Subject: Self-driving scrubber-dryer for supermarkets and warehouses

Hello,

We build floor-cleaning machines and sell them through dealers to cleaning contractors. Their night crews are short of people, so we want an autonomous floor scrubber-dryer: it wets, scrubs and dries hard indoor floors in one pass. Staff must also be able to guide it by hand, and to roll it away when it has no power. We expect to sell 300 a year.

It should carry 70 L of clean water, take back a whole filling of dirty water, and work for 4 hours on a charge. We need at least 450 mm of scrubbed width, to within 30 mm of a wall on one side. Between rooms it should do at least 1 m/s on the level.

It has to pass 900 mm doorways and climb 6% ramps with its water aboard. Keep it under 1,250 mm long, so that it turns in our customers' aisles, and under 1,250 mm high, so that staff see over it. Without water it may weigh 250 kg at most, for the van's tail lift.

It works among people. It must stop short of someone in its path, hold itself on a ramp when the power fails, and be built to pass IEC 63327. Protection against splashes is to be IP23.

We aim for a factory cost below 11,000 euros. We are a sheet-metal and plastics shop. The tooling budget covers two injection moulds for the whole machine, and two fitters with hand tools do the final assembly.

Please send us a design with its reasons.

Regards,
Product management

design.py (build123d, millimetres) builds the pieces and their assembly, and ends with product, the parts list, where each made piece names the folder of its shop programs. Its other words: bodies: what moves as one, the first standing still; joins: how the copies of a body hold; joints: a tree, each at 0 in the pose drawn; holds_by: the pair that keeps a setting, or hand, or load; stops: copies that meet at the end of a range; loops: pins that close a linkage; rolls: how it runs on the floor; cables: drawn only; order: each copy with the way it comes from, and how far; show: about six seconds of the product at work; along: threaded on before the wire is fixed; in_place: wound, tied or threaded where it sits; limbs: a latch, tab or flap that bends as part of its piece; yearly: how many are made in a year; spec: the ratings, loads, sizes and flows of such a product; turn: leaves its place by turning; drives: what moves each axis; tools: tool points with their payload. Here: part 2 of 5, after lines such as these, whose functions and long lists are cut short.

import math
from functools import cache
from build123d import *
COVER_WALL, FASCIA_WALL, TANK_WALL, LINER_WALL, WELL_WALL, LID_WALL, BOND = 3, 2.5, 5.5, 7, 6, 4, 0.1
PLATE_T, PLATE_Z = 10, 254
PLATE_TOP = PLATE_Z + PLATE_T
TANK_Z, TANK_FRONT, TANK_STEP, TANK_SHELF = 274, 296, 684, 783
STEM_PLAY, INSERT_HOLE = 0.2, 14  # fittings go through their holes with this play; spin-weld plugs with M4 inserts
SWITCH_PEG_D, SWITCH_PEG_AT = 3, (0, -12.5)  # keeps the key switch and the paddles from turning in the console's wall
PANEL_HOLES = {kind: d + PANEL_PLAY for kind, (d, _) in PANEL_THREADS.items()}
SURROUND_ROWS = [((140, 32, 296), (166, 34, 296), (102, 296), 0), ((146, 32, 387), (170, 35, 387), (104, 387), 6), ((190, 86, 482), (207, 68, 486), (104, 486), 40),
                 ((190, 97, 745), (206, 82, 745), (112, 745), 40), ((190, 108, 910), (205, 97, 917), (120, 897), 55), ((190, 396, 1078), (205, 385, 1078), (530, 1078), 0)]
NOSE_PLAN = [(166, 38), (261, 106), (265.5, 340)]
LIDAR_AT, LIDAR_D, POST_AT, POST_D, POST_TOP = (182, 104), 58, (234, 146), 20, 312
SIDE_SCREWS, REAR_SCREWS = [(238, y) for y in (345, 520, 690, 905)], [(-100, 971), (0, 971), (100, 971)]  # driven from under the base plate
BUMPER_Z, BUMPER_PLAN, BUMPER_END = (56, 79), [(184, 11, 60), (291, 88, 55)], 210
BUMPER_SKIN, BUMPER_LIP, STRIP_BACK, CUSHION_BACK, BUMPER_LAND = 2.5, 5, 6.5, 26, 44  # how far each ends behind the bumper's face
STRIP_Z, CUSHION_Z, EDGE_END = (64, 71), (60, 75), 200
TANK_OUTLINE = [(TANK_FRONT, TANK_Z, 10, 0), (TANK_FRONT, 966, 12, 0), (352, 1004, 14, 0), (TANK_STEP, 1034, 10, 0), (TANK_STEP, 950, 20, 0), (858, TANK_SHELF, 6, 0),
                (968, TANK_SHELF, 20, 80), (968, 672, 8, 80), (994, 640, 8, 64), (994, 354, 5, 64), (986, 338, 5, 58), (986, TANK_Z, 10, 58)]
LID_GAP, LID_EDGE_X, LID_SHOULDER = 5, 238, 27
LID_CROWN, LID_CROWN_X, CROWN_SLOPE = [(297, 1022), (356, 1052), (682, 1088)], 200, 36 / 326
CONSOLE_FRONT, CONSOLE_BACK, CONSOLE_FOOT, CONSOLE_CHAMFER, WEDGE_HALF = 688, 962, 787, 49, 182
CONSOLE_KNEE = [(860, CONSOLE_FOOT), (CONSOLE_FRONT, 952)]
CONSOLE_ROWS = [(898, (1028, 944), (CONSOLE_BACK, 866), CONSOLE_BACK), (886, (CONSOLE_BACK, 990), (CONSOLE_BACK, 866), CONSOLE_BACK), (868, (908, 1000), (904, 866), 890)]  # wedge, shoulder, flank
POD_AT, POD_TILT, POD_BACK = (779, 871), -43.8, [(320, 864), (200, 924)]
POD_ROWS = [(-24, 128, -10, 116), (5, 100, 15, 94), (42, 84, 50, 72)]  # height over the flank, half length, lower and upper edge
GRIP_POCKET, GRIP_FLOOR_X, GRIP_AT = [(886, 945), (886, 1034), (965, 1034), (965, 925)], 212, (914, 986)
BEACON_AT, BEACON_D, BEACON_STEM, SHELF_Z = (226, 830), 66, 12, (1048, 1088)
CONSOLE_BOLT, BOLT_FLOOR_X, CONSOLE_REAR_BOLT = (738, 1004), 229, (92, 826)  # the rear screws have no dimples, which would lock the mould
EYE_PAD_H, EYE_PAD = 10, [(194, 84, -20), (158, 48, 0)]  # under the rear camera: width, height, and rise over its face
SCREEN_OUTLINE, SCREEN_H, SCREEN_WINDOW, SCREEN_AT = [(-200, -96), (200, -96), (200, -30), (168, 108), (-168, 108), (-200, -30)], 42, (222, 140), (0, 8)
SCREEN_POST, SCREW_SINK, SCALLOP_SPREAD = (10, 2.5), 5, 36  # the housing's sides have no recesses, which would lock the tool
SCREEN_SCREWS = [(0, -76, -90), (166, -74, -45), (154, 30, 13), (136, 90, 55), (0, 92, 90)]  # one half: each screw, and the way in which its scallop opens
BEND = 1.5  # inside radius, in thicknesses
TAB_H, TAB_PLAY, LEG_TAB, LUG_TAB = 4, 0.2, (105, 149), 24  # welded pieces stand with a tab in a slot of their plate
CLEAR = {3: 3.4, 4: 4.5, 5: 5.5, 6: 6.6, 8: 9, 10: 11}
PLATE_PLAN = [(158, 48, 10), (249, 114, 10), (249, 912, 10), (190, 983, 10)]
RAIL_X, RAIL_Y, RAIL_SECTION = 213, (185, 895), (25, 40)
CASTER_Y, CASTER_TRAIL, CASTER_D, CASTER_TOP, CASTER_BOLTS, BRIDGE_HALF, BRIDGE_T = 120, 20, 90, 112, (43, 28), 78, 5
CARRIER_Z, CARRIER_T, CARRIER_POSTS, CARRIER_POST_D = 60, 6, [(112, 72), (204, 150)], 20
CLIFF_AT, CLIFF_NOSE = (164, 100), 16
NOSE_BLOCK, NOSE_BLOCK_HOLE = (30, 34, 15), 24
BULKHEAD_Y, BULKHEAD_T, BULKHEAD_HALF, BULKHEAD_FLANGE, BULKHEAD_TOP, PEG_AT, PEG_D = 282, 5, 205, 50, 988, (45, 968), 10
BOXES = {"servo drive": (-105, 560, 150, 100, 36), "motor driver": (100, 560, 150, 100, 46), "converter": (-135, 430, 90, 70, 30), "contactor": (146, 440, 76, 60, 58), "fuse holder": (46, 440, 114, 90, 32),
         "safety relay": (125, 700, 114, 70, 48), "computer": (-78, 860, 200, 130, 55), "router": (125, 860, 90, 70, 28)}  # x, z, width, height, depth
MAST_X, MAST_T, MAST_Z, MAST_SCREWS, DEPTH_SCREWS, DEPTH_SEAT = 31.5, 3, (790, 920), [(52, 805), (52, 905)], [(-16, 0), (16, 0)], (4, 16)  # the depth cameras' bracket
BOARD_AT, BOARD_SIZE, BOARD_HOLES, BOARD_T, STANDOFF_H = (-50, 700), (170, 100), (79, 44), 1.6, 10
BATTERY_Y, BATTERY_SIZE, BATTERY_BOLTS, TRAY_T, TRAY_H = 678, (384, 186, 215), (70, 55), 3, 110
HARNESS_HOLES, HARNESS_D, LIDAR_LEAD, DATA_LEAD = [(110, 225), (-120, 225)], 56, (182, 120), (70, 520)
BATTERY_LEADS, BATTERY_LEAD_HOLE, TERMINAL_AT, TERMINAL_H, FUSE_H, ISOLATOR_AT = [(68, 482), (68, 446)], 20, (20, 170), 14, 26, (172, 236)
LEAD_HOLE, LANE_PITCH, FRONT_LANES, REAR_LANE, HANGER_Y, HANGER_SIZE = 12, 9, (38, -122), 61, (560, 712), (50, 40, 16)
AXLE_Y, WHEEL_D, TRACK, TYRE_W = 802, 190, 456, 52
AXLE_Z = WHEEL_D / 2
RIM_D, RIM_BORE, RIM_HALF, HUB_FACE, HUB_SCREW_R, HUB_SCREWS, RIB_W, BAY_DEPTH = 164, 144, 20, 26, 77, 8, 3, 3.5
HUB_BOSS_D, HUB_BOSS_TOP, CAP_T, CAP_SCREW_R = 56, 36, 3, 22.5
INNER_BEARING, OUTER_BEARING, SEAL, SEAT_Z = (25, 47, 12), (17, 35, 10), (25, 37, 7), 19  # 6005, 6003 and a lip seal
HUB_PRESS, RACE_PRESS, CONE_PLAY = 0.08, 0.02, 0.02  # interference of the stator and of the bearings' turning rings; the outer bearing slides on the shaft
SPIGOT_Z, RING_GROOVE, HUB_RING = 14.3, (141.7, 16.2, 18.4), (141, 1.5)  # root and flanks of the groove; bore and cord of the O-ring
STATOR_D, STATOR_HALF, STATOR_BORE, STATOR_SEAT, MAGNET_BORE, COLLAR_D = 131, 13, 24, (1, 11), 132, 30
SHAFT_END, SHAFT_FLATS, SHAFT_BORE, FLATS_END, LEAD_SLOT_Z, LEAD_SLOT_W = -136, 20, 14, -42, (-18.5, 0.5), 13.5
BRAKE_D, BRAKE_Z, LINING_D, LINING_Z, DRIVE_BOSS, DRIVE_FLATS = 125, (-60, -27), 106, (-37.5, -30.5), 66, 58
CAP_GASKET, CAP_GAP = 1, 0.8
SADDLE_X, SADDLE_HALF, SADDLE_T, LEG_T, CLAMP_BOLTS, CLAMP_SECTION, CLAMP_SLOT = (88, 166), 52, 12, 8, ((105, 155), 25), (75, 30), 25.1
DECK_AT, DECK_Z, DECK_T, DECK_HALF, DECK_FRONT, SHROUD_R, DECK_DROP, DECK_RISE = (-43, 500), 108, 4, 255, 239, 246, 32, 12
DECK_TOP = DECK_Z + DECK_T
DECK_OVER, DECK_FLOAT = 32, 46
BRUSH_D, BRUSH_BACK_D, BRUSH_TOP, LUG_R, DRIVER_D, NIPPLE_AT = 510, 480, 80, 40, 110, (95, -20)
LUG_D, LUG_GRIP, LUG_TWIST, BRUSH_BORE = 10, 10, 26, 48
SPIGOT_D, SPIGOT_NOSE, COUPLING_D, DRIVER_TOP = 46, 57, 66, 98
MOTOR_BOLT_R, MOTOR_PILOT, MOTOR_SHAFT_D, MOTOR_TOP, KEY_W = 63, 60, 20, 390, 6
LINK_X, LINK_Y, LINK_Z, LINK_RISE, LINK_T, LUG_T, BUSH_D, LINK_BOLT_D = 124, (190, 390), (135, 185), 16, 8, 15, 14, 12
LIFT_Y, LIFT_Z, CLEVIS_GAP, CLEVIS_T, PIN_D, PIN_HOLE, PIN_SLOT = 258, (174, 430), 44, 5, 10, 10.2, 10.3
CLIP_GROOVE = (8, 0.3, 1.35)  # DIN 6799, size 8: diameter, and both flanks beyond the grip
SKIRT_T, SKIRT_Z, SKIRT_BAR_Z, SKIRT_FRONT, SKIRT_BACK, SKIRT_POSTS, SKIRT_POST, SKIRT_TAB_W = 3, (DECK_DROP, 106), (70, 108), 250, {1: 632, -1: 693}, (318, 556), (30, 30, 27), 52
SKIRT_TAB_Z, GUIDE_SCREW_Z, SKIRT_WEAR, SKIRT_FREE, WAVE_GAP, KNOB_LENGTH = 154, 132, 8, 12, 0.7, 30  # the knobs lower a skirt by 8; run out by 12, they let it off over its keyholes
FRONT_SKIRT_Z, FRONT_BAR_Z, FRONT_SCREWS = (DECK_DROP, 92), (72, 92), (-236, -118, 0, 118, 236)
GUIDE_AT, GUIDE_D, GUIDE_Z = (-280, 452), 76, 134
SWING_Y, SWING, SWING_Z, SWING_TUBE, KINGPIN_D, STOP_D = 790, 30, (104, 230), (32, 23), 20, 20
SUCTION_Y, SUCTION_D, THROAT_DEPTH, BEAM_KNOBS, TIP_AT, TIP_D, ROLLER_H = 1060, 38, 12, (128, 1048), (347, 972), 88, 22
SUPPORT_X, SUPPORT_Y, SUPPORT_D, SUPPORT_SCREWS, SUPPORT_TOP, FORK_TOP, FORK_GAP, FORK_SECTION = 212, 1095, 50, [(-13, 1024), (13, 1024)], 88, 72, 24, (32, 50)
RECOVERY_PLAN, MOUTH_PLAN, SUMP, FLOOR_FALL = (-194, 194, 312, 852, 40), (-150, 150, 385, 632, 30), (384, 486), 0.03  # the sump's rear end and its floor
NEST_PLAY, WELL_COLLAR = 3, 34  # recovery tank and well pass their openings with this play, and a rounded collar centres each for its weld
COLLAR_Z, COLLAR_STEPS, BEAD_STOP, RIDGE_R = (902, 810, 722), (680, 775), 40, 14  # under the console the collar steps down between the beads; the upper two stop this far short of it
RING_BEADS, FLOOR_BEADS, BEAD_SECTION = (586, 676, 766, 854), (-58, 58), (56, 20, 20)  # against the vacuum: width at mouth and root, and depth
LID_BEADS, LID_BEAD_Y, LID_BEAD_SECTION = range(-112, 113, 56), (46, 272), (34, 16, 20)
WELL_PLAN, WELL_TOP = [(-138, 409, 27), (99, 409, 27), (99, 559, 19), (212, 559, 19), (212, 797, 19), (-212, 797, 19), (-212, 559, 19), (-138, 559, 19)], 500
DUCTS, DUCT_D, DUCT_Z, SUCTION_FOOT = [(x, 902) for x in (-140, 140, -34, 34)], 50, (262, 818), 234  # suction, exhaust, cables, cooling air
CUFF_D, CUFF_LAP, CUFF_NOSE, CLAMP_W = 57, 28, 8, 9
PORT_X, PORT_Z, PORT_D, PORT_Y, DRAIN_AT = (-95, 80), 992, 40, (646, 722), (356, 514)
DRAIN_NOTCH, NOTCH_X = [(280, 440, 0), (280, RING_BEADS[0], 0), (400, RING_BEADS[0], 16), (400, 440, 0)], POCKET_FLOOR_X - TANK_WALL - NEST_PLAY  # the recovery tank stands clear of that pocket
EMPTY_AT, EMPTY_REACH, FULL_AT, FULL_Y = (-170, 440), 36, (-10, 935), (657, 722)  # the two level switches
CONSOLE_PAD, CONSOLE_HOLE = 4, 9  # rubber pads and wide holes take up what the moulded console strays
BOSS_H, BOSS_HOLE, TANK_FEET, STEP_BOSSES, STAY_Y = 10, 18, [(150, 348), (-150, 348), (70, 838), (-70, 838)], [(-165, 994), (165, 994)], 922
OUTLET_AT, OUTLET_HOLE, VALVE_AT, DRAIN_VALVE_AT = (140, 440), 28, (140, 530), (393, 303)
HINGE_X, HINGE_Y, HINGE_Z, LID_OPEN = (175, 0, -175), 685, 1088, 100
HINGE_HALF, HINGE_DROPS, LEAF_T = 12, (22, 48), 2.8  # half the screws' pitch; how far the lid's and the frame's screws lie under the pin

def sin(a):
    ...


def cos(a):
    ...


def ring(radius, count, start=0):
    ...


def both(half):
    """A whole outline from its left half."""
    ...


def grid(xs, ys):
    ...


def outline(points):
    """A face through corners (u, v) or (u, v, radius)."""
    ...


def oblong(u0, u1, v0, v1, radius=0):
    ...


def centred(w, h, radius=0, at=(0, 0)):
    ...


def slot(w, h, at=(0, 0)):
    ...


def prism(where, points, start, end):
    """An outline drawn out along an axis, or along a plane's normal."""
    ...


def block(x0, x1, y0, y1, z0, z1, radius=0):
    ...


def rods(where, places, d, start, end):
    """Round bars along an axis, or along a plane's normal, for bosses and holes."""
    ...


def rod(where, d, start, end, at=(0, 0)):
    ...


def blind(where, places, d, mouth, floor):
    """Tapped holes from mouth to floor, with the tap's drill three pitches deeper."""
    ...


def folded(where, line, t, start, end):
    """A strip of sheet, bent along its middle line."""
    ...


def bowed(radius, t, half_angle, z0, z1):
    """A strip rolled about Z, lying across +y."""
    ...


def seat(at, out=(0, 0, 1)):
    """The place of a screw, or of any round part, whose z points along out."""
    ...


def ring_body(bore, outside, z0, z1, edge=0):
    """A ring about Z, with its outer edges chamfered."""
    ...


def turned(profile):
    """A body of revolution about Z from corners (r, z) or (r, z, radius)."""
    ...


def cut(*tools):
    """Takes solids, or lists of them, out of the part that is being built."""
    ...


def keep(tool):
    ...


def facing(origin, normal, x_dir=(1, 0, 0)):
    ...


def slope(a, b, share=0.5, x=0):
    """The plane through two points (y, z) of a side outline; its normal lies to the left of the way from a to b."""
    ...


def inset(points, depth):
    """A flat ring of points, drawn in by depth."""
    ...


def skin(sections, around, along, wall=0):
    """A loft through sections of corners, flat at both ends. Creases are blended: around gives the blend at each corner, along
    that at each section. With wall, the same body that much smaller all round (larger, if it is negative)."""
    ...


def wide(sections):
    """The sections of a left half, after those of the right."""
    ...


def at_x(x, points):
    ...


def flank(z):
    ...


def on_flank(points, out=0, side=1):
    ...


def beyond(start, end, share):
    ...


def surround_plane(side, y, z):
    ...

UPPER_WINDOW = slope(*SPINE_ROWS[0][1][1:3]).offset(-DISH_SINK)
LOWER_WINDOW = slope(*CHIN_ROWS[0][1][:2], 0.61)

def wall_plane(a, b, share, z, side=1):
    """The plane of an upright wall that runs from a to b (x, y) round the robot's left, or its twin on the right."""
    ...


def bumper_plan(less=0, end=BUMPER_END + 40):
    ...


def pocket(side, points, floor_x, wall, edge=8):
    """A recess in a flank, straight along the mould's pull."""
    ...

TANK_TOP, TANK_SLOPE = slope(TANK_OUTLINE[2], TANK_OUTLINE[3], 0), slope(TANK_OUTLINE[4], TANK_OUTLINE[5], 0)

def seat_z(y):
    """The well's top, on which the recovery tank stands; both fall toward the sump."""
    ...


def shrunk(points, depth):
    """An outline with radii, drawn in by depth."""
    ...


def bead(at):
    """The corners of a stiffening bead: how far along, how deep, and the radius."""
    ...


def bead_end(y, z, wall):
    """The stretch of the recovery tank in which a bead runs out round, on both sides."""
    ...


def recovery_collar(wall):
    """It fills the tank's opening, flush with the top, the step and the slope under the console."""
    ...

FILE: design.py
def recovery_body(wall=0):
    """It reaches back under the console and takes a whole filling of clean water. Beads run round it and along its floor, which falls to a sump at the drain."""
    x0, x1, y0, y1, radius = RECOVERY_PLAN
    (x0, x1, y0, y1), out = (x0 + radius, x1 - radius, y0 + radius, y1 - radius), radius - NEST_PLAY
    side = shrunk([(-50, SUMP[1], 0), (out, SUMP[1], 12), *((out - deep, z, r) for at in RING_BEADS for z, deep, r in bead(at)), (out, COLLAR_Z[0] + 40, 0), (-50, COLLAR_Z[0] + 40, 0)], wall)[1:-1]
    step = shrunk([(SUMP[0] - 20, SUMP[1] - 20, 0), (SUMP[0] + 80, SUMP[1] + 80, 0), (900, SUMP[1] + 80, 0), (900, SUMP[1] - 20, 0)], -wall)
    floor = shrunk([(-220, -60, 0), (-220, 0, 0), *(corner for at in FLOOR_BEADS for corner in bead(at)), (220, 0, 0), (220, -60, 0)], -wall)
    with BuildPart() as tank:
        add(prism("Y", both([(x1 + r, z, blend) for r, z, blend in side]), y0, y1))
        add(prism("X", [*((y1 + r, z, blend) for r, z, blend in side), *((y0 - r, z, blend) for r, z, blend in side[::-1])], x0, x1))
        quarter = Solid.revolve(Plane.XZ * outline([(0, side[0][1]), *side, (0, side[-1][1])]), 90, Axis.Z)
        add([Pos(x, y) * Rot(0, 0, 90 * k) * quarter for k, (x, y) in enumerate(((x1, y1), (x0, y1), (x0, y0), (x1, y0)))])
        add([bead_end(y - BEAD_STOP, z, wall) for y, z in zip(COLLAR_STEPS, RING_BEADS[::-1])])
        split(bisect_by=TANK_SLOPE.offset(-20), keep=Keep.BOTTOM)
        add(recovery_collar(wall))
        fillet(tank.edges(Select.NEW), 10 + wall)
        cut(prism("X", step, -300, 300) & prism(Plane((0, 0, seat_z(0)), (1, 0, 0), (0, -1, -FLOOR_FALL)), floor, -900, 0))
        cut(pocket(-1, DRAIN_NOTCH, NOTCH_X, wall))
    return tank.part


RECOVERY_HOLES = [*(h for at, d in (([(x, PORT_Z) for x in PORT_X], PORT_D), (STEP_BOSSES, BOSS_HOLE)) for h in rods(Plane.ZX, [p[::-1] for p in at], d, TANK_STEP - 11, TANK_STEP + 3)),
                  rod(Plane.ZX, OUTLET_HOLE, TANK_STEP - 12, FULL_Y[1] + 4, FULL_AT[::-1]),
                  rod(Plane.ZY, 32, NOTCH_X - LINER_WALL - 6, NOTCH_X + 3, DRAIN_AT[::-1])]


def make_recovery_tank():
    with BuildPart() as tank:
        add(recovery_body())
        cut(recovery_body(LINER_WALL), prism("Z", oblong(*MOUTH_PLAN), 900, 1100), RECOVERY_HOLES)
    return tank.part


def well_plan(less):
    return shrunk(WELL_PLAN, less)


def well_body(wall=0):
    with BuildPart() as well:
        add(prism("Z", well_plan(NEST_PLAY + wall), PLATE_TOP + wall, 600))
        split(bisect_by=slope((0, seat_z(0)), (800, seat_z(800))).offset(-wall), keep=Keep.BOTTOM)
        fillet(well.faces().sort_by(Axis.Z)[-1].edges(), 12 - wall)
    with BuildPart() as collar:
        add(prism("Z", well_plan(wall), PLATE_TOP + wall, PLATE_TOP + WELL_COLLAR - wall))
        fillet(collar.edges().group_by(Axis.Z)[-1], 12 - wall)
        add(well.part)
    return collar.part


def make_battery_well():
    with BuildPart() as well:
        add(well_body())
        cut(well_body(WELL_WALL), prism("Z", well_plan(NEST_PLAY + WELL_WALL), 250, PLATE_TOP + WELL_WALL + 2))
    return well.part


def crown_z(y):
    return LID_CROWN[2][1] + CROWN_SLOPE * (y - LID_CROWN[2][0])


HINGE_SCREWS = [(x + u, HINGE_Z - HINGE_DROPS[0]) for x in HINGE_X for u in (-HINGE_HALF, HINGE_HALF)]
LID_BACK = LID_CROWN[2][0]
HINGE_HOLES = rods(Plane.ZX, [p[::-1] for p in HINGE_SCREWS], INSERT_HOLE, LID_BACK - 8, LID_BACK + 3)


LID_UNDER = slope(*((y, z + LID_GAP) for y, z in ((TANK_OUTLINE[2][0] - 2, TANK_OUTLINE[2][1]), (LID_BACK, TANK_OUTLINE[3][1]))), 0)


def lid_bead(x, wall):
    """Stiffens the lid's underside inside the seal"""
    mouth, root, depth = LID_BEAD_SECTION
    face = [LID_UNDER.from_local_coords((u, v, 0)) for u, v, _ in oblong(x - mouth / 2, x + mouth / 2, *LID_BEAD_Y)]
    floor = [p + LID_UNDER.z_dir * depth for p in inset(face, (mouth - root) / 2)]
    return skin([beyond(floor, face, 1.2), floor], [4] * 4, [0, 3], -wall)


def lid_body(wall=0):
    under = [(LID_CROWN[2][0], TANK_OUTLINE[3][1] + LID_GAP), (TANK_OUTLINE[2][0] - 2, TANK_OUTLINE[2][1] + LID_GAP), (LID_CROWN[0][0] + 8, TANK_OUTLINE[1][1] + LID_GAP + 7)]
    radii = [7 - wall, 40 - wall, 7 - wall, 7 - wall, 30 + wall, 7 - wall]
    side = [(p.X, p.Y, r) for p, r in zip(inset([*LID_CROWN, *under], wall), radii)]
    shoulder = [(p.X, p.Y) for p in inset(both([(LID_EDGE_X, -200), (LID_EDGE_X, -LID_SHOULDER), (LID_CROWN_X, 0), (100, 90)]), wall)]
    with BuildPart() as lid:
        add(prism("X", side, wall - LID_EDGE_X, LID_EDGE_X - wall))
        for a, b in zip(LID_CROWN, LID_CROWN[1:]):
            keep(prism(Plane((0, *a), (1, 0, 0), (0, a[0] - b[0], a[1] - b[1])), shoulder, -600, 600))
        fillet(lid.edges().filter_by(lambda e: abs(e.center().X) > LID_EDGE_X - wall - 0.1), 6 - wall)
        cut([lid_bead(x, wall) for x in LID_BEADS])
    return lid.part


def make_lid():
    with BuildPart() as lid:
        add(lid_body())
        cut(lid_body(LID_WALL), HINGE_HOLES)
    return lid.part


def pod_point(along, up, rise, side=1):
    y, z = POD_AT[0] + along * cos(POD_TILT) - up * sin(POD_TILT), POD_AT[1] + along * sin(POD_TILT) + up * cos(POD_TILT)
    return side * (flank(z) - 1 + rise), y, z


def pod_body(wall):
    rows = [[pod_point(u, v, rise) for u, v, _ in oblong(-half, half, low, high)] for rise, half, low, high in POD_ROWS]
    return skin(rows, [12] * 4, [0, 4, 7], wall)


def pod_plane(side):
    (h0, _, v0, _), (h1, _, v1, _) = POD_ROWS[1:]
    foot, head, ahead = (Vector(pod_point(*p, side)) for p in ((0, v0, h0), (0, v1, h1), (10, v0, h0)))
    return facing((foot + head) / 2, (ahead - foot).cross(head - foot) * side, ahead - foot)


def console_rows():
    rows = []
    for x, (back, nose, neck, foot) in zip((WEDGE_HALF, LID_CROWN_X, None), CONSOLE_ROWS):
        drop = CONSOLE_CHAMFER * (x is None)
        points = [(CONSOLE_FRONT, crown_z(CONSOLE_FRONT) - drop), (back, crown_z(back) - drop), nose, neck, (foot, CONSOLE_FOOT), *CONSOLE_KNEE]
        rows.append(at_x(x, points) if x else on_flank(points, -1))
    return rows


REAR_EYE = slope(*(p[1:] for p in console_rows()[0][2:4]), 0.48).offset(EYE_PAD_H)


def console_body(wall=0):
    pod, pad = pod_body(wall), skin([[REAR_EYE.from_local_coords((u, v, h)) for u, v, _ in centred(w, high)] for w, high, h in EYE_PAD], [9] * 4, [0, 4], wall)
    keep_in = prism("X", [(p.X, p.Y) for p in inset([(CONSOLE_FRONT + 6, 1200), *((y + 6, z + 4) for y, z in CONSOLE_KNEE[::-1]), (1100, CONSOLE_FOOT + 4), (1100, 1200)], wall)], -310, 310)
    keep_in &= prism("Z", [(p.X, p.Y) for p in inset(both([(320, 600), *POD_BACK]), wall)], 700, 1200)
    dimple = turned([(0, -wall), (13 + wall, -wall, 3 + wall), (15 + wall, 60), (0, 60)])
    with BuildPart() as console:
        add(skin(wide(console_rows()), [8, 14, 12, 10, 10, 18, 20], [8, 12, 8, 8, 12, 8], wall))
        add([pad, *(p & keep_in for p in (pod, pod.mirror(Plane.YZ)))])
        cut([pocket(s, GRIP_POCKET, GRIP_FLOOR_X, wall) for s in (1, -1)], [seat((s * BOLT_FLOOR_X, *CONSOLE_BOLT), (s, 0, 0)) * dimple for s in (1, -1)])
        cut(pocket(1, oblong(BEACON_AT[1] - 42, BEACON_AT[1] + 42, SHELF_Z[1] - 1, 1160, 6), BEACON_AT[0] - BEACON_D / 2 - 6, wall, 5))
    return console.part


SCREEN_SLOPE = slope(*(p[1:] for p in console_rows()[0][1:3]), 0.56)
SCREEN_SEAT = Plane(SCREEN_SLOPE.origin, (-1, 0, 0), SCREEN_SLOPE.z_dir)
SCREEN_POSTS = both([screw[:2] for screw in SCREEN_SCREWS])
CONSOLE_MOUTH_PLANE = facing(slope(*CONSOLE_KNEE).origin, -SCREEN_SLOPE.z_dir)
CONSOLE_MOUTH = both([(172, -169, 12), (227, -118, 12), (227, 178, 12), (186, 212, 12)])
SHOULDER = facing(Vector(console_rows()[1][1]) * 0.28 + Vector(console_rows()[2][1]) * 0.72 - Vector(0, 43, 43 * CROWN_SLOPE),
                  Vector(0, 1, CROWN_SLOPE).cross(Vector(console_rows()[1][1]) - Vector(console_rows()[2][1])), (0, 1, CROWN_SLOPE))
EYE_PLANES, EYE_SCREWS, SHELF_SCREWS = [pod_plane(1), pod_plane(-1), REAR_EYE], [(-62, 0), (62, 0)], [(-24, 0), (24, 0)]
GRIP_PLANES = [facing((s * GRIP_FLOOR_X, *GRIP_AT), (s, 0, 0), (0, 1, 0)) for s in (1, -1)]
KEY_PLANE = facing((0, CONSOLE_BACK, CONSOLE_REAR_BOLT[1]), (0, 1, 0))
CONSOLE_HOLES = [*(h for p in (*GRIP_PLANES, KEY_PLANE) for h in (rod(p, PANEL_HOLES["button"], -8, 3), rod(p, SWITCH_PEG_D + 0.2, -8, 3, SWITCH_PEG_AT))),
                 *(h for p in EYE_PLANES for h in [*rods(p, EYE_SCREWS, INSERT_HOLE, -8, 3), rod(p, 20, -8, 3)]), *rods(SHOULDER, SHELF_SCREWS, CLEAR[4], -8, 3), rod("Z", BEACON_STEM + 1, SHELF_Z[0] + 8, SHELF_Z[1] + 2, BEACON_AT),
                 *rods(SCREEN_SEAT, SCREEN_POSTS, INSERT_HOLE, -8, 3), rod(SCREEN_SEAT, 40, -8, 3, (0, -30)), *(rod(facing((s * BOLT_FLOOR_X, *CONSOLE_BOLT), (s, 0, 0), (0, 1, 0)), CONSOLE_HOLE, -8, 3) for s in (1, -1)),
                 *rods(Plane.ZX, [p[::-1] for p in both([CONSOLE_REAR_BOLT])], CONSOLE_HOLE, CONSOLE_BACK - 8, CONSOLE_BACK + 3)]


def make_console():
    """Drawn from the screen's slope, on which it lies to be trimmed."""
    local = SCREEN_SLOPE.to_local_coords
    with BuildPart() as console:
        add(local(console_body()))
        cut(local(console_body(LID_WALL)))
        cut(local(console_mouth()), [local(hole) for hole in CONSOLE_HOLES])
    return console.part


def console_mouth():
    """The opening toward the tank: it takes out the front, the slant and the foot, and leaves a rim."""
    rim = [(CONSOLE_FRONT + 12, 1100), (CONSOLE_FRONT + 12, CONSOLE_KNEE[1][1] + 6), (CONSOLE_KNEE[0][0] + 6, CONSOLE_FOOT + 12), (1000, CONSOLE_FOOT + 12), (1000, 700), (600, 700), (600, 1100)]
    return prism(CONSOLE_MOUTH_PLANE, CONSOLE_MOUTH, -150, 100) & prism("X", rim, -300, 300)


POCKET_Z, SCREEN_ROWS = SCREEN_H - SCREW_SINK, [(-14, 0), (SCREEN_H - 12, 2.5), (SCREEN_H, 13)]  # height, and how far the outline is drawn in


def screen_body(wall=0):
    rows = [[(u, v, h) for u, v, _ in inset(SCREEN_OUTLINE, less)] for h, less in SCREEN_ROWS]
    side = lambda u, half: (half + u * sin(SCALLOP_SPREAD)) / cos(SCALLOP_SPREAD)
    scallop = skin([[(u, s * side(u, half), h) for u, s in ((-half, -1), (50, -1), (50, 1), (-half, 1))] for h, half in ((12, 15), (0, 5.5))], [2.5, 0, 0, 2.5], [0, 0], -wall)
    places = {(s * u, v): way if s > 0 else 180 - way for u, v, way in SCREEN_SCREWS for s in (1, -1)}
    return skin(rows, [22] * 6, [0, 4, 4], wall).cut(*(Pos(*at, POCKET_Z) * Rot(0, 0, way) * scallop for at, way in places.items()))


STOP_AT, BUTTONS_AT = (-138, -44), [(-130, 44), (140, -42)]
DIAL_WALL = wall_plane(*SCREEN_OUTLINE[2:4], 0.68, SCREEN_ROWS[0][0])
DIAL_RISE = Vector(0, 0, SCREEN_ROWS[1][0] - SCREEN_ROWS[0][0]) - DIAL_WALL.z_dir * SCREEN_ROWS[1][1]
DIAL_PLANE = facing(DIAL_WALL.origin + DIAL_RISE * 0.66, DIAL_WALL.x_dir.cross(DIAL_RISE), DIAL_WALL.x_dir)
SCREEN_HOLES = [rod("Z", PANEL_HOLES["stop"], SCREEN_H - 6, SCREEN_H + 3, STOP_AT), *rods("Z", BUTTONS_AT, PANEL_HOLES["button"], SCREEN_H - 6, SCREEN_H + 3),
                *rods("Z", SCREEN_POSTS, CLEAR[4], POCKET_Z - 6, POCKET_Z + 3), rod(DIAL_PLANE, PANEL_HOLES["lens"], -6, 3)]


def make_screen_housing():
    with BuildPart() as housing:
        add(screen_body())
        cut(screen_body(COVER_WALL))
        keep(block(-300, 300, -200, 200, 2 * BOND, 100))
        cut(prism("Z", centred(*SCREEN_WINDOW, 6, SCREEN_AT), 20, 60), SCREEN_HOLES)
    return housing.part


# ---------------------------------------------------------------- frame
CASTER_HOLES = grid((-CASTER_BOLTS[0], CASTER_BOLTS[0]), (-CASTER_BOLTS[1], CASTER_BOLTS[1]))
BATTERY_HOLES = grid((-BATTERY_BOLTS[0], BATTERY_BOLTS[0]), (-BATTERY_BOLTS[1], BATTERY_BOLTS[1]))
LIDAR_HOLES, VALVE_HOLES = [(-15, 0), (15, 0)], [(-22, 0), (22, 0)]
COVER_SCREWS = [*both(SIDE_SCREWS), *REAR_SCREWS]
NOSE_BLOCK_PLANES = [wall_plane(a, b, share, PLATE_Z - NOSE_BLOCK[2] / 2, s).offset(-COVER_WALL) for s in (1, -1) for a, b, share in ((*NOSE_PLAN[:2], 0.24), (*NOSE_PLAN[1:], 0.72))]
NOSE_BLOCK_BOLTS = [tuple(p.offset(-NOSE_BLOCK_HOLE).origin)[:2] for p in NOSE_BLOCK_PLANES]
SWING_STOPS = both([((CLEVIS_GAP / 2 - 1 + STOP_D / 2) * cos(SWING) + 34 * sin(SWING), SWING_Y + (CLEVIS_GAP / 2 - 1 + STOP_D / 2) * sin(SWING) - 34 * cos(SWING))])


def about(at, places):
    return [(at[0] + u, at[1] + v) for u, v in places]


def tab_slot(x0, x1, y0, y1):
    return oblong(x0 - TAB_PLAY / 2, x1 + TAB_PLAY / 2, y0 - TAB_PLAY / 2, y1 + TAB_PLAY / 2)

def lug_slots(x, y):
    """For the two plates that carry the links' ends, on each side of x."""
    return [tab_slot(*sorted((x + s * LINK_X, x + s * (LINK_X - LUG_T))), y - LUG_TAB / 2, y + LUG_TAB / 2) for s in (1, -1)]


LEG_Y, STAND_TAB, EAR_TAB = SADDLE_HALF - LEG_T / 2, (LIFT_Y - LUG_TAB, LIFT_Y), (LIFT_Y + 6, LIFT_Y + 6 + LUG_TAB)


def make_base_plate():
    def holes(places, d):
        return rods("Z", places, d, PLATE_Z, PLATE_TOP)

    stands = CLEVIS_GAP / 2 + CLEVIS_T
    slots = [*(tab_slot(*sorted(s * x for x in LEG_TAB), AXLE_Y + y - LEG_T / 2, AXLE_Y + y + LEG_T / 2) for s, y in grid((1, -1), (LEG_Y, -LEG_Y))),
             *lug_slots(DECK_AT[0], LINK_Y[0]), tab_slot(DECK_AT[0] - stands, DECK_AT[0] + stands, *STAND_TAB)]
    with BuildPart() as plate:
        add(prism("Z", both(PLATE_PLAN), PLATE_Z, PLATE_TOP))
        cut(prism("Z", slot(150, 138, (DECK_AT[0], DECK_AT[1] - 4)), PLATE_Z, PLATE_TOP), prism("Z", centred(CLEVIS_GAP, 66, 6, (DECK_AT[0], LIFT_Y - 10)), PLATE_Z, PLATE_TOP))
        cut([prism("Z", points, PLATE_Z, PLATE_TOP) for points in slots], holes([(0, SWING_Y)], KINGPIN_D + TAB_PLAY))
        cut(holes(DUCTS[:1], CUFF_D + 8), holes(DUCTS[1:], DUCT_D + 4), holes(HARNESS_HOLES, HARNESS_D), holes([OUTLET_AT, EMPTY_AT], 44), holes([*both([LIDAR_LEAD]), DATA_LEAD], LEAD_HOLE))
        cut(holes(BATTERY_LEADS, BATTERY_LEAD_HOLE), holes([ISOLATOR_AT], PANEL_HOLES["stop"]))
        cut(holes([*TANK_FEET, *about((0, BATTERY_Y), BATTERY_HOLES)], CLEAR[8]), holes(both([POST_AT]), CLEAR[6]), holes([p for at in both([LIDAR_AT]) for p in about(at, LIDAR_HOLES)], CLEAR[4]))
        cut(holes(COVER_SCREWS, CLEAR[4]), holes(about(VALVE_AT, VALVE_HOLES), 4), holes(NOSE_BLOCK_BOLTS, 6))
    return plate.part


def make_rail():
    with BuildPart() as rail:
        add(prism("Y", centred(*RAIL_SECTION), *RAIL_Y))
    return rail.part


def make_caster_bridge():
    x, z = BRIDGE_HALF - BRIDGE_T / 2, CASTER_TOP + BRIDGE_T / 2
    with BuildPart() as bridge:
        add(folded("Y", [(-x, PLATE_Z), (-x, z), (x, z), (x, PLATE_Z)], BRIDGE_T, -45, 45))
        cut(rods("Z", CASTER_HOLES, CLEAR[8], CASTER_TOP, CASTER_TOP + BRIDGE_T))
    return bridge.part


CLAMP_HOLES = grid(CLAMP_BOLTS[0], (-CLAMP_BOLTS[1], CLAMP_BOLTS[1]))
SADDLE_Z = AXLE_Z + SHAFT_FLATS / 2
CLAMP_FOOT = SADDLE_Z - 0.3 - CLAMP_SECTION[1]


def make_hub_saddle():
    with BuildPart() as saddle:
        add(block(*SADDLE_X, -SADDLE_HALF, SADDLE_HALF, SADDLE_Z, SADDLE_Z + SADDLE_T))
        cut(rods("Z", CLAMP_HOLES, 8, SADDLE_Z, SADDLE_Z + SADDLE_T))
        cut([prism("Z", tab_slot(*LEG_TAB, s * LEG_Y - LEG_T / 2, s * LEG_Y + LEG_T / 2), SADDLE_Z, SADDLE_Z + SADDLE_T) for s in (1, -1)])
    return saddle.part


def make_hub_leg():
    (x0, x1), foot = SADDLE_X, SADDLE_Z + SADDLE_T
    with BuildPart() as leg:
        add(prism("Y", [(x0, foot), (x1, foot), (x1, AXLE_Z + BRAKE_D / 2, 40), (x1 + 24, PLATE_Z), (x0 - 6, PLATE_Z)], -LEG_T / 2, LEG_T / 2))
        add(block(*LEG_TAB, -LEG_T / 2, LEG_T / 2, foot - TAB_H, PLATE_Z + TAB_H))
    return leg.part


def make_axle_clamp():
    """Grips the shaft by its flats, and stands 0.3 clear of the bracket."""
    with BuildPart() as clamp:
        add(block(CLAMP_BOLTS[0][0] - 13, CLAMP_BOLTS[0][1] + 13, -CLAMP_SECTION[0] / 2, CLAMP_SECTION[0] / 2, CLAMP_FOOT, CLAMP_FOOT + CLAMP_SECTION[1]))
        cut(block(0, 300, -CLAMP_SLOT / 2, CLAMP_SLOT / 2, SADDLE_Z - SHAFT_FLATS, SADDLE_Z), rods("Z", CLAMP_HOLES, CLEAR[8], 0, SADDLE_Z))
    return clamp.part


def make_carrier_post():
    with BuildPart() as post:
        add(rod("Z", CARRIER_POST_D, CARRIER_Z + CARRIER_T, PLATE_Z))
        cut(blind("Z", [(0, 0)], 8, CARRIER_Z + CARRIER_T, CARRIER_Z + CARRIER_T + 16))
    return post.part


def make_swing_stop():
    with BuildPart() as stop:
        add(rod("Z", STOP_D, SWING_Z[1] - 24, PLATE_Z))
    return stop.part


def make_cable_hanger():
    w, h, length = HANGER_SIZE
    with BuildPart() as hanger:
        add(folded("Y", [(-w / 2, 0), (-w / 2, -h), (w / 2, -h), (w / 2, 0)], 2, -length / 2, length / 2))
    return hanger.part


def make_bumper_carrier():
    """A driver reaches the front cover's two screws through it."""
    with BuildPart() as carrier:
        add(prism("Z", bumper_plan(CUSHION_BACK, BUMPER_END - 2), CARRIER_Z, CARRIER_Z + CARRIER_T))
        cut(prism("Z", both([(72, 50, 20), (92, 128, 20), (180, 166, 20), (215, 176, 10), (222, 260, 0)]), 0, 100))
        cut(rods("Z", both(CARRIER_POSTS), CLEAR[8], 0, 100), rods("Z", both([CLIFF_AT]), PANEL_HOLES["cliff"], 0, 100), rods("Z", both([POST_AT]), 14, 0, 100))
    return carrier.part


def edge_layer(front, back, heights):
    """The switch strip lies right behind the skin, on a foam cushion that gives 14 mm more after it has tripped."""
    with BuildPart() as layer:
        add(prism("Z", bumper_plan(front + BOND, EDGE_END), *heights))
        cut(prism("Z", bumper_plan(back), 0, 100))
    return layer.part


def make_battery_tray():
    y, z = BATTERY_SIZE[1] / 2 + (BEND + 0.5) * TRAY_T, TRAY_T / 2
    with BuildPart() as tray:
        add(folded("X", [(-y, TRAY_H), (-y, z), (y, z), (y, TRAY_H)], TRAY_T, -180, 180))
        cut(rods("Z", BATTERY_HOLES, CLEAR[8], 0, TRAY_T))
    return tray.part


def make_nose_block():
    """Bonded inside the nose cover; z runs out through the wall."""
    w, depth, h = NOSE_BLOCK
    with BuildPart() as lug:
        add(block(-w / 2, w / 2, -h / 2, h / 2, -depth, 0))
        cut(rod("Y", CLEAR[6], -h, h, (0, -NOSE_BLOCK_HOLE)))
    return lug.part


def make_slot_post():
    with BuildPart() as post:
        add(ring_body(CLEAR[6], POST_D, PLATE_TOP, POST_TOP, 0.5))
    return post.part


def foot_block(side):
    """Bonded inside the surround, over a slot post."""
    x, y = side * POST_AT[0], POST_AT[1]
    with BuildPart() as lug:
        add(block(*sorted((x - side * 10, x + side * 40)), y - 14, y + 14, POST_TOP, POST_TOP + 22))
        split(bisect_by=surround_plane(side, y, POST_TOP).offset(-COVER_WALL), keep=Keep.BOTTOM)
        cut(rod("Z", 7, POST_TOP, POST_TOP + 18, (x, y)))
    return lug.part


def make_left_foot_block():
    return foot_block(1)


def make_right_foot_block():
    return foot_block(-1)


def make_peg_block():
    """Bonded under the surround's top bar; its pegs go into the bulkhead."""
    top = slope(*(r[0][1:] for r in SURROUND_ROWS[-2:]))
    with BuildPart() as lug:
        add(block(-PEG_AT[0] - 9, PEG_AT[0] + 9, BULKHEAD_Y - 22, BULKHEAD_Y - 1, PEG_AT[1] - 9, 1030))
        split(bisect_by=top.offset(-COVER_WALL), keep=Keep.BOTTOM)
        cut(prism("Y", oblong(-PEG_AT[0] + 9, PEG_AT[0] - 9, 900, 988, 8), 0, 300))
        add([Solid.make_cone(PEG_D / 2, PEG_D / 2 - 0.5, 10, Plane((x, BULKHEAD_Y - 1, z), z_dir=(0, 1, 0))) for x, z in both([PEG_AT])])
    return lug.part


def box_holes(name):
    _, _, w, h, _ = BOXES[name]
    return grid((-w / 2 + 10, w / 2 - 10), (-h / 2 + 10, h / 2 - 10) if w > 100 else (0,))


BOX_SCREWS = [p for name, box in BOXES.items() for p in about(box, box_holes(name))]
BOARD_SCREWS = grid((-BOARD_HOLES[0], 0, BOARD_HOLES[0]), (-BOARD_HOLES[1], BOARD_HOLES[1]))


def make_bulkhead():
    """A channel that is welded to the base plate. All that it carries is screwed on from the front."""
    t, y, half = BULKHEAD_T, BULKHEAD_Y + BULKHEAD_T / 2, BULKHEAD_HALF
    with BuildPart() as bulkhead:
        add(folded("Z", [(-half, y - BULKHEAD_FLANGE), (-half, y), (half, y), (half, y - BULKHEAD_FLANGE)], t, PLATE_TOP, 940))
        add(block(-125, 125, BULKHEAD_Y, BULKHEAD_Y + t, 900, BULKHEAD_TOP))
        cut(rods("Y", [*BOX_SCREWS, *MAST_SCREWS], 4, 0, 300), rods("Y", about(BOARD_AT, BOARD_SCREWS), 3, 0, 300), rods("Y", both([PEG_AT]), PEG_D + 0.4, 0, 300))
    return bulkhead.part


DEPTH_PLANES = [UPPER_WINDOW, LOWER_WINDOW]


def make_camera_bracket():
    """Holds both depth cameras to the bulkhead, clear of the covers: a web with a foot and two tabs."""
    t, x, foot, depth, reach, half = MAST_T, MAST_X, BULKHEAD_Y - MAST_T / 2, DEPTH_SEAT[1] + MAST_T / 2, 16, 10
    tips = [tuple(plane.from_local_coords((0, v, -depth - reach)))[1:] for plane in DEPTH_PLANES for v in (half, -half)]
    with BuildPart() as bracket:
        add(prism("X", [(foot - reach, MAST_Z[0]), (foot - reach, MAST_Z[1]), *tips[:2], (150, 850, 20), *tips[2:]], x - t / 2, x + t / 2))
        add(folded("Z", [(x, foot - reach), (x, foot), (x + 32, foot)], t, *MAST_Z))
        for plane in DEPTH_PLANES:
            add(folded(Plane(plane.origin, plane.x_dir, plane.y_dir), [(-26, depth), (x, depth), (x, depth + reach)], t, -half, half))
            cut(rods(plane, DEPTH_SCREWS, CLEAR[3], -depth - t, t - depth))
        cut(rods("Y", MAST_SCREWS, CLEAR[4], foot - t, foot + t))
    return bracket.part


# ---------------------------------------------------------------- hub wheel
HUB_HOLES, CAP_HOLES = ring(HUB_SCREW_R, HUB_SCREWS), ring(CAP_SCREW_R, 3, 90)
OUTER_SEAT_TOP, INNER_SEAT_FOOT = SEAT_Z + 1 + OUTER_BEARING[2], -SEAT_Z - INNER_BEARING[2]


def flats(width, z0, z1):
    """What is cut off a round piece to leave two flats."""
    return [block(-50, 50, *sorted((s * width / 2, s * 50)), z0, z1) for s in (1, -1)]


LEAD_SLOT = slot(LEAD_SLOT_W, LEAD_SLOT_Z[1] - LEAD_SLOT_Z[0], (0, sum(LEAD_SLOT_Z) / 2))


def make_hub_shaft():
    """The leads leave its bore through a slot that is long enough for their bend."""
    r0, r1, r2, collar = INNER_BEARING[0] / 2, STATOR_BORE / 2, (OUTER_BEARING[0] - CONE_PLAY) / 2, STATOR_SEAT[0]
    with BuildPart() as shaft:
        add(turned([(0, SHAFT_END), (r0 - 1, SHAFT_END), (r0, SHAFT_END + 1), (r0, -SEAT_Z), (COLLAR_D / 2, -SEAT_Z), (COLLAR_D / 2, collar), (r1, collar), (r1, 15), (r1 - 1, 16), (11, SEAT_Z), (r2, SEAT_Z),
                    (r2, OUTER_SEAT_TOP - 0.5), (r2 - 0.5, OUTER_SEAT_TOP), (0, OUTER_SEAT_TOP)]))
        cut(turned([(0, SHAFT_END), (SHAFT_BORE / 2, SHAFT_END), (SHAFT_BORE / 2, LEAD_SLOT_Z[1]), (0, LEAD_SLOT_Z[1] + 0.3 * SHAFT_BORE)]))
        cut(prism("Y", LEAD_SLOT, 0, 20), flats(SHAFT_FLATS, SHAFT_END, FLATS_END))
    return shaft.part


def stator():
    """24 wound teeth on a spoked carrier."""
    bore, (z0, z1) = (STATOR_BORE - HUB_PRESS) / 2, STATOR_SEAT
    with BuildPart() as core:
        add(turned([(bore, z0), (19, z0), (19, z0 + 2), (47, z0 + 2), (47, -STATOR_HALF), (49, -STATOR_HALF), (49, -16), (62, -16), (62, -STATOR_HALF), (STATOR_D / 2, -STATOR_HALF), (STATOR_D / 2, STATOR_HALF),
                    (62, STATOR_HALF), (62, 16), (49, 16), (49, STATOR_HALF), (47, STATOR_HALF), (47, z1 - 2), (19, z1 - 2), (19, z1), (bore, z1)]))
        cut([block(50, 70, -1, 1, -20, 20).rotate(Axis.Z, a) for a in range(0, 360, 15)], rods("Z", ring(33, 6, 30), 16, z0, z1))
    return core.part


def rotor_ring():
    """28 magnets in a steel ring."""
    with BuildPart() as rotor:
        add(ring_body(MAGNET_BORE, RIM_BORE - 0.06, -14, 14))
        cut([block(60, MAGNET_BORE / 2 + 2.5, -0.75, 0.75, -14, 14).rotate(Axis.Z, 360 * k / 28) for k in range(28)])
    return rotor.part


def make_rim():
    with BuildPart() as rim:
        add(turned([(RIM_BORE / 2, -RIM_HALF + 0.5), (RIM_BORE / 2 + 0.5, -RIM_HALF), (RIM_D / 2 - 0.5, -RIM_HALF), (RIM_D / 2, -RIM_HALF + 0.5), (RIM_D / 2, RIM_HALF - 0.5), (RIM_D / 2 - 0.5, RIM_HALF),
                    (RIM_BORE / 2 + 0.5, RIM_HALF), (RIM_BORE / 2, RIM_HALF - 0.5)]))
        cut(blind("Z", HUB_HOLES, 4, RIM_HALF, RIM_HALF - 10), blind("Z", HUB_HOLES, 4, -RIM_HALF, 10 - RIM_HALF))
    return rim.part


def make_tyre():
    with BuildPart() as tyre:
        add(turned([(RIM_D / 2 + 0.05, -TYRE_W / 2 + 1), (WHEEL_D / 2, -TYRE_W / 2, 8), (WHEEL_D / 2, TYRE_W / 2, 8), (RIM_D / 2 + 0.05, TYRE_W / 2 - 1)]))
    return tyre.part


def cover_rim(way):
    """What both covers share: the spigot in the rim with its O-ring's groove, and the flange."""
    r, out, (root, z0, z1) = RIM_BORE / 2 - 0.03, RIM_D / 2 - 0.3, RING_GROOVE
    return [(x, z * way) for x, z in ((68, SEAT_Z), (68, SPIGOT_Z), (r - 0.5, SPIGOT_Z), (r, SPIGOT_Z + 0.5), (r, z0), (root / 2, z0), (root / 2, z1), (r, z1), (r, RIM_HALF), (out, RIM_HALF), (out, HUB_FACE - 1), (out - 1, HUB_FACE))]


INNER_BOSS_END = INNER_SEAT_FOOT - SEAL[2]


def make_inner_cover():
    """Two flats on its boss turn the brake's disc."""
    seat_r, seal_r, boss_r, end = (INNER_BEARING[1] - RACE_PRESS) / 2, SEAL[1] / 2, DRIVE_BOSS / 2, INNER_BOSS_END
    with BuildPart() as cover:
        add(turned([(seat_r + 0.5, -SEAT_Z), *cover_rim(-1), (boss_r, -HUB_FACE), (boss_r, end + 0.5), (boss_r - 0.5, end), (seal_r, end), (seal_r, INNER_SEAT_FOOT), (seat_r, INNER_SEAT_FOOT), (seat_r, -SEAT_Z - 0.5)]))
        cut(rods("Z", HUB_HOLES, CLEAR[4], -HUB_FACE, -RIM_HALF), flats(DRIVE_FLATS, end, BRAKE_Z[1]))
    return cover.part


def hub_pockets():
    """The eight bays between the outer cover's ribs."""
    with BuildSketch() as bays:
        Circle(67)
        Circle(HUB_BOSS_D / 2 + 3, mode=Mode.SUBTRACT)
        for angle in range(0, 180, 45):
            Rectangle(RIM_D, RIB_W, rotation=angle, mode=Mode.SUBTRACT)
        fillet(bays.vertices(), 3.5)
    return bays.faces()


def make_outer_cover():
    seat_r, boss_r, bays = (OUTER_BEARING[1] - RACE_PRESS) / 2, HUB_BOSS_D / 2, hub_pockets()
    with BuildPart() as cover:
        add(turned([(seat_r + 0.5, SEAT_Z), *cover_rim(1), (boss_r, HUB_FACE), (boss_r, HUB_BOSS_TOP), (14, HUB_BOSS_TOP), (14, OUTER_SEAT_TOP), (seat_r, OUTER_SEAT_TOP), (seat_r, SEAT_Z + 0.5)]))
        cut([Solid.extrude(Pos(0, 0, HUB_FACE) * bay, (0, 0, -BAY_DEPTH)) for bay in bays])
        cut(rods("Z", HUB_HOLES, CLEAR[4], RIM_HALF, HUB_FACE), blind("Z", CAP_HOLES, 4, HUB_BOSS_TOP, HUB_BOSS_TOP - 9))
    return cover.part


CAP_Z = HUB_BOSS_TOP + CAP_GAP


def make_hub_cap():
    with BuildPart() as cap:
        add(rod("Z", HUB_BOSS_D, CAP_Z, CAP_Z + CAP_T))
        cut(rods("Z", CAP_HOLES, CLEAR[4], 0, 50))
    return cap.part


def make_cap_gasket():
    """The cap's screws squeeze it by a fifth."""
    with BuildPart() as gasket:
        add(ring_body(30, HUB_BOSS_D, HUB_BOSS_TOP, HUB_BOSS_TOP + CAP_GASKET))
        cut(rods("Z", CAP_HOLES, CLEAR[4], 0, 50))
    return gasket.part


def bearing_rings(bore, outside, width):
    split_d = bore + 0.32 * (outside - bore)
    return ring_body(bore, split_d, 0, width), ring_body(split_d + 0.1, outside, 0, width, 0.3)


# ---------------------------------------------------------------- deck: x and y run from the middle of the brush
DECK_NOSE = DECK_FRONT - DECK_AT[1]
MOTOR_HOLES = ring(MOTOR_BOLT_R, 4, 45)
CLEVIS_X = (CLEVIS_GAP / 2, -CLEVIS_GAP / 2 - CLEVIS_T)
POST_X = DECK_HALF + 1 - SKIRT_POST[0] / 2
POST_TOP_Z = DECK_TOP + SKIRT_POST[2]
LINK_LENGTH, LINK_SLANT = math.hypot(LINK_Y[1] - LINK_Y[0], LINK_RISE), math.degrees(math.atan2(LINK_RISE, LINK_Y[1] - LINK_Y[0]))


def make_deck_plate():
    t, guide = DECK_T, (GUIDE_AT[0] - DECK_AT[0], GUIDE_AT[1] - DECK_AT[1])
    with BuildPart() as deck:
        add(folded("X", [(DECK_NOSE + t / 2, FRONT_BAR_Z[0]), (DECK_NOSE + t / 2, DECK_Z + t / 2), (0, DECK_Z + t / 2)], t, -DECK_HALF, DECK_HALF))
        add([prism("Z", both([(DECK_HALF, 0), (DECK_HALF, 90, 10), (215, 110)]), DECK_Z, DECK_TOP), rod("Z", 2 * SHROUD_R + 4, DECK_Z, DECK_TOP) & block(-300, 300, -10, 300, 0, 200)])
        cut(rod("Z", MOTOR_PILOT + 0.4, DECK_Z, DECK_TOP), rods("Z", MOTOR_HOLES, CLEAR[8], DECK_Z, DECK_TOP), rod("Z", 12, DECK_Z, DECK_TOP, NIPPLE_AT), rod("Z", CLEAR[8], DECK_Z, DECK_TOP, guide))
        cut(rods("Y", [(x, sum(FRONT_BAR_Z) / 2) for x in FRONT_SCREWS], 5, DECK_NOSE, DECK_NOSE + t))
        cut([prism("Z", points, DECK_Z, DECK_TOP) for points in (*lug_slots(0, LINK_Y[1] - DECK_AT[1]), *(tab_slot(x, x + CLEVIS_T, *(y - DECK_AT[1] for y in EAR_TAB)) for x in CLEVIS_X))])
    return deck.part


def make_shroud():
    with BuildPart() as shroud:
        add(bowed(SHROUD_R - 2, 2, 179.8, 72, DECK_Z))
    return shroud.part


def link_plate(rise, foot, top):
    with BuildPart() as lug:
        add(prism("X", [(-22, foot, 12 * (foot > DECK_TOP)), (22, foot, 12 * (foot > DECK_TOP)), (22, top, 12 * (top < PLATE_Z)), (-22, top, 12 * (top < PLATE_Z))], -LUG_T, 0))
        add(block(-LUG_T, 0, -LUG_TAB / 2, LUG_TAB / 2, *((top, top + TAB_H) if top == PLATE_Z else (foot - TAB_H, foot))))
        cut(rods("X", [(0, z + rise) for z in LINK_Z], 10, -LUG_T, 0))
    return lug.part


def make_link_hanger():
    return link_plate(0, LINK_Z[0] - 19, PLATE_Z)


def make_deck_lug():
    return link_plate(LINK_RISE, DECK_TOP, LINK_Z[1] + LINK_RISE + 18)


def make_deck_link():
    with BuildPart() as link:
        add(prism("Z", slot(LINK_LENGTH + 28, 28, (LINK_LENGTH / 2, 0)), 0, LINK_T))
        cut(rods("Z", [(0, 0), (LINK_LENGTH, 0)], BUSH_D, 0, LINK_T))
    return link.part


def flanged_bush(bore, outside, length, flange, t):
    return turned([(bore / 2 + 0.03, -t), (flange / 2, -t), (flange / 2, 0), (outside / 2, 0), (outside / 2, length), (bore / 2 + 0.03, length)])


def cheek(points, pins, slots=()):
    """A side plate of a clevis, from x = 0. A slot is its pin's place, its travel and its way in degrees from +y."""
    with BuildPart() as plate:
        add(prism("X", points, 0, CLEVIS_T))
        cut(rods("X", pins, PIN_HOLE, 0, CLEVIS_T))
        for at, travel, way in slots:
            cut(Pos(0, *at) * Rot(way, 0, 0) * prism("X", slot(travel + PIN_SLOT, PIN_SLOT, (travel / 2, 0)), 0, CLEVIS_T))
    return plate.part


def tab(ends, z):
    """The corners of a tab under an edge at z."""
    return [(ends[0], z), (ends[0], z - TAB_H), (ends[1], z - TAB_H), (ends[1], z)]


def make_lift_stand():
    return cheek([(LIFT_Y - 62, PLATE_TOP), *tab(STAND_TAB, PLATE_TOP), (LIFT_Y + 20, PLATE_TOP), (LIFT_Y + 20, LIFT_Z[1] + 18, 12), (LIFT_Y - 18, LIFT_Z[1] + 18, 12)], [(LIFT_Y, LIFT_Z[1])])


def make_lift_ear():
    top = LIFT_Z[0] + 15
    return cheek([(LIFT_Y - 7, DECK_TOP), *tab(EAR_TAB, DECK_TOP), (LIFT_Y + 44, DECK_TOP), (LIFT_Y + 14, top, 8), (LIFT_Y - 15, top, 8), (LIFT_Y - 15, DECK_TOP + 6, 4)], [], [((LIFT_Y, LIFT_Z[0]), DECK_FLOAT, -90)])


def clevis_pin(grip):
    r, root, near, far = PIN_D / 2 - 0.02, CLIP_GROOVE[0] / 2, -grip - CLIP_GROOVE[1], -grip - CLIP_GROOVE[2]
    with BuildPart() as pin:
        add(turned([(0, 3), (6.5, 3), (7, 2.5), (7, 0), (r, 0), (r, near), (root, near), (root, far), (r, far), (r, -grip - 3.5), (r - 0.8, -grip - 4.3), (0, -grip - 4.3)]))
    return pin.part


LONG_GRIP, YOKE_GRIP, FORK_GRIP = CLEVIS_GAP + 2 * CLEVIS_T, CLEVIS_GAP - 2, FORK_SECTION[0]


def make_long_pin():
    return clevis_pin(LONG_GRIP)


def make_yoke_pin():
    return clevis_pin(YOKE_GRIP)


def make_wheel_pin():
    return clevis_pin(FORK_GRIP)


def make_brush_hub():
    """Keyed to the motor's shaft. Its cone finds the brush's bore before the lugs meet their keyholes."""
    bore, r, top = MOTOR_SHAFT_D / 2 + 0.01, SPIGOT_D / 2, DECK_Z - 2
    with BuildPart() as hub:
        add(turned([(bore, BRUSH_TOP), (15.5, BRUSH_TOP), (15.5, SPIGOT_NOSE), (r - 5, SPIGOT_NOSE), (r, SPIGOT_NOSE + 10), (r, top - 1), (r - 1, top), (bore, top)]))
        cut(block(0, MOTOR_SHAFT_D / 2 + 2.8, -KEY_W / 2, KEY_W / 2, 0, DECK_Z))
    return hub.part


def make_brush_coupling():
    """Bonded between hub and driver: the brush tilts with the floor at about 3 N m a degree."""
    with BuildPart() as coupling:
        add(ring_body(SPIGOT_D + BOND, COUPLING_D - BOND, BRUSH_TOP + 1, DRIVER_TOP))
    return coupling.part


def make_brush_driver():
    with BuildPart() as driver:
        add(ring_body(COUPLING_D, DRIVER_D, BRUSH_TOP, DRIVER_TOP, 1))
        cut(rods("Z", ring(LUG_R, 3), 8, 0, DECK_Z))
    return driver.part


def brush():
    """A 20-inch disc with a trough that leads the water to the bristles. It turns anticlockwise seen from above, which drives the lugs into the shut ends of their keyholes."""
    web, width = BRUSH_TOP - LUG_GRIP + 0.04, LUG_D - 0.04
    keyhole = [bowed(LUG_R - width / 2, width, LUG_TWIST / 2, 0, BRUSH_TOP).rotate(Axis.Z, -90 - LUG_TWIST / 2), rod("Z", width, 0, BRUSH_TOP, (LUG_R, 0)), rod("Z", LUG_D + 9, 0, BRUSH_TOP, ring(LUG_R, 1, -LUG_TWIST)[0])]
    with BuildPart() as disc:
        add(turned([(BRUSH_BORE / 2, BRUSH_TOP), (82, BRUSH_TOP), (86, BRUSH_TOP - 6), (108, BRUSH_TOP - 6), (112, BRUSH_TOP), (BRUSH_BACK_D / 2, BRUSH_TOP), (BRUSH_BACK_D / 2, 66), (BRUSH_BACK_D / 2 - 6, 66), (BRUSH_D / 2, DECK_DROP),
                    (125, DECK_DROP), (132, 66), (60, 66), (60, web), (BRUSH_BORE / 2, web)]))
        cut(rods("Z", ring(97, 6), 12, 0, BRUSH_TOP), [part.rotate(Axis.Z, a) for a in (0, 120, 240) for part in keyhole])
        cut([block(120, 260, -2, 2, 0, 66).rotate(Axis.Z, a) for a in range(0, 360, 10)])
    return disc.part


def make_skirt_post():
    w, d, h = SKIRT_POST
    with BuildPart() as post:
        add(block(-w / 2, w / 2, -d / 2, d / 2, DECK_TOP, POST_TOP_Z))
        cut(blind("Z", [(-5, 0)], 6, POST_TOP_Z, POST_TOP_Z - 22), blind("X", [(0, GUIDE_SCREW_Z)], 5, w / 2, w / 2 - 10))
    return post.part


def skirt_screws(side):
    y0, y1 = SKIRT_FRONT - DECK_AT[1], SKIRT_BACK[side] - DECK_AT[1]
    return [(y0 + (y1 - y0) * share, sum(SKIRT_BAR_Z) / 2) for share in (0.06, 0.35, 0.65, 0.94)]


def skirt_strip(side, layer, z0, z1, d):
    x0, x1 = sorted(side * (DECK_HALF + 1 + SKIRT_T * n) for n in (layer, layer + 1))
    with BuildPart() as strip:
        add(block(x0, x1, SKIRT_FRONT - DECK_AT[1], SKIRT_BACK[side] - DECK_AT[1], z0, z1))
        cut(rods("X", skirt_screws(side), d, x0, x1))
    return strip.part


def skirt_carrier(side):
    """A bar with two tabs. Each holds a captive knob, which runs in its post, and slides on a guide screw."""
    x, top, strip = side * (DECK_HALF + 1 + SKIRT_T / 2), SKIRT_TAB_Z + SKIRT_T / 2, skirt_strip(side, 0, *SKIRT_BAR_Z, CLEAR[5])
    with BuildPart() as carrier:
        add(strip)
        for y in (y - DECK_AT[1] for y in SKIRT_POSTS):
            add(folded("Y", [(x, SKIRT_BAR_Z[1]), (x, top), (x - side * 38, top)], SKIRT_T, y - SKIRT_TAB_W / 2, y + SKIRT_TAB_W / 2))
            cut(prism("X", oblong(y - 3.7, y + 3.7, GUIDE_SCREW_Z - SKIRT_FREE - 3.7, GUIDE_SCREW_Z + SKIRT_WEAR + 3.5, 3.7), x - 2, x + 2), rod("X", 12.5, x - 2, x + 2, (y, GUIDE_SCREW_Z - SKIRT_FREE)))
            cut(rod("Z", CLEAR[6], SKIRT_TAB_Z, top + 2, (side * (POST_X - 5), y)))
    return carrier.part


def make_left_skirt_carrier():
    return skirt_carrier(1)


def make_right_skirt_carrier():
    return skirt_carrier(-1)


def make_left_skirt():
    return skirt_strip(1, 1, *SKIRT_Z, CLEAR[5])


def make_right_skirt():
    return skirt_strip(-1, 1, *SKIRT_Z, CLEAR[5])


def make_left_skirt_bar():
    return skirt_strip(1, 2, *SKIRT_BAR_Z, CLEAR[5])


def make_right_skirt_bar():
    return skirt_strip(-1, 2, *SKIRT_BAR_Z, CLEAR[5])


def front_strip(layer, z0, z1):
    y = DECK_NOSE - SKIRT_T * layer
    with BuildPart() as strip:
        add(block(-DECK_HALF + 3, DECK_HALF - 3, y - SKIRT_T, y, z0, z1))
        cut(rods("Y", [(x, sum(FRONT_BAR_Z) / 2) for x in FRONT_SCREWS], CLEAR[5], y - SKIRT_T, y))
    return strip.part


def make_front_skirt():
    return front_strip(0, *FRONT_SKIRT_Z)


def make_front_skirt_bar():
    return front_strip(1, *FRONT_BAR_Z)


def make_guide_post():
    with BuildPart() as post:
        add(ring_body(8, 22, DECK_TOP, GUIDE_Z, 0.5))
    return post.part


def roller(d, edge, boss):
    """Runs on a 10 mm shoulder screw."""
    with BuildPart() as wheel:
        add(turned([(5.1, 0.3), (11, 0.3), (11, boss), (d / 2, boss, edge), (d / 2, boss + ROLLER_H, edge), (12, boss + ROLLER_H), (12, 24.7), (5.1, 24.7)]))
    return wheel.part

def make_guide_roller():
    return roller(GUIDE_D, 2, 4)


def make_tip_roller():
    return roller(TIP_D, 10, 4)
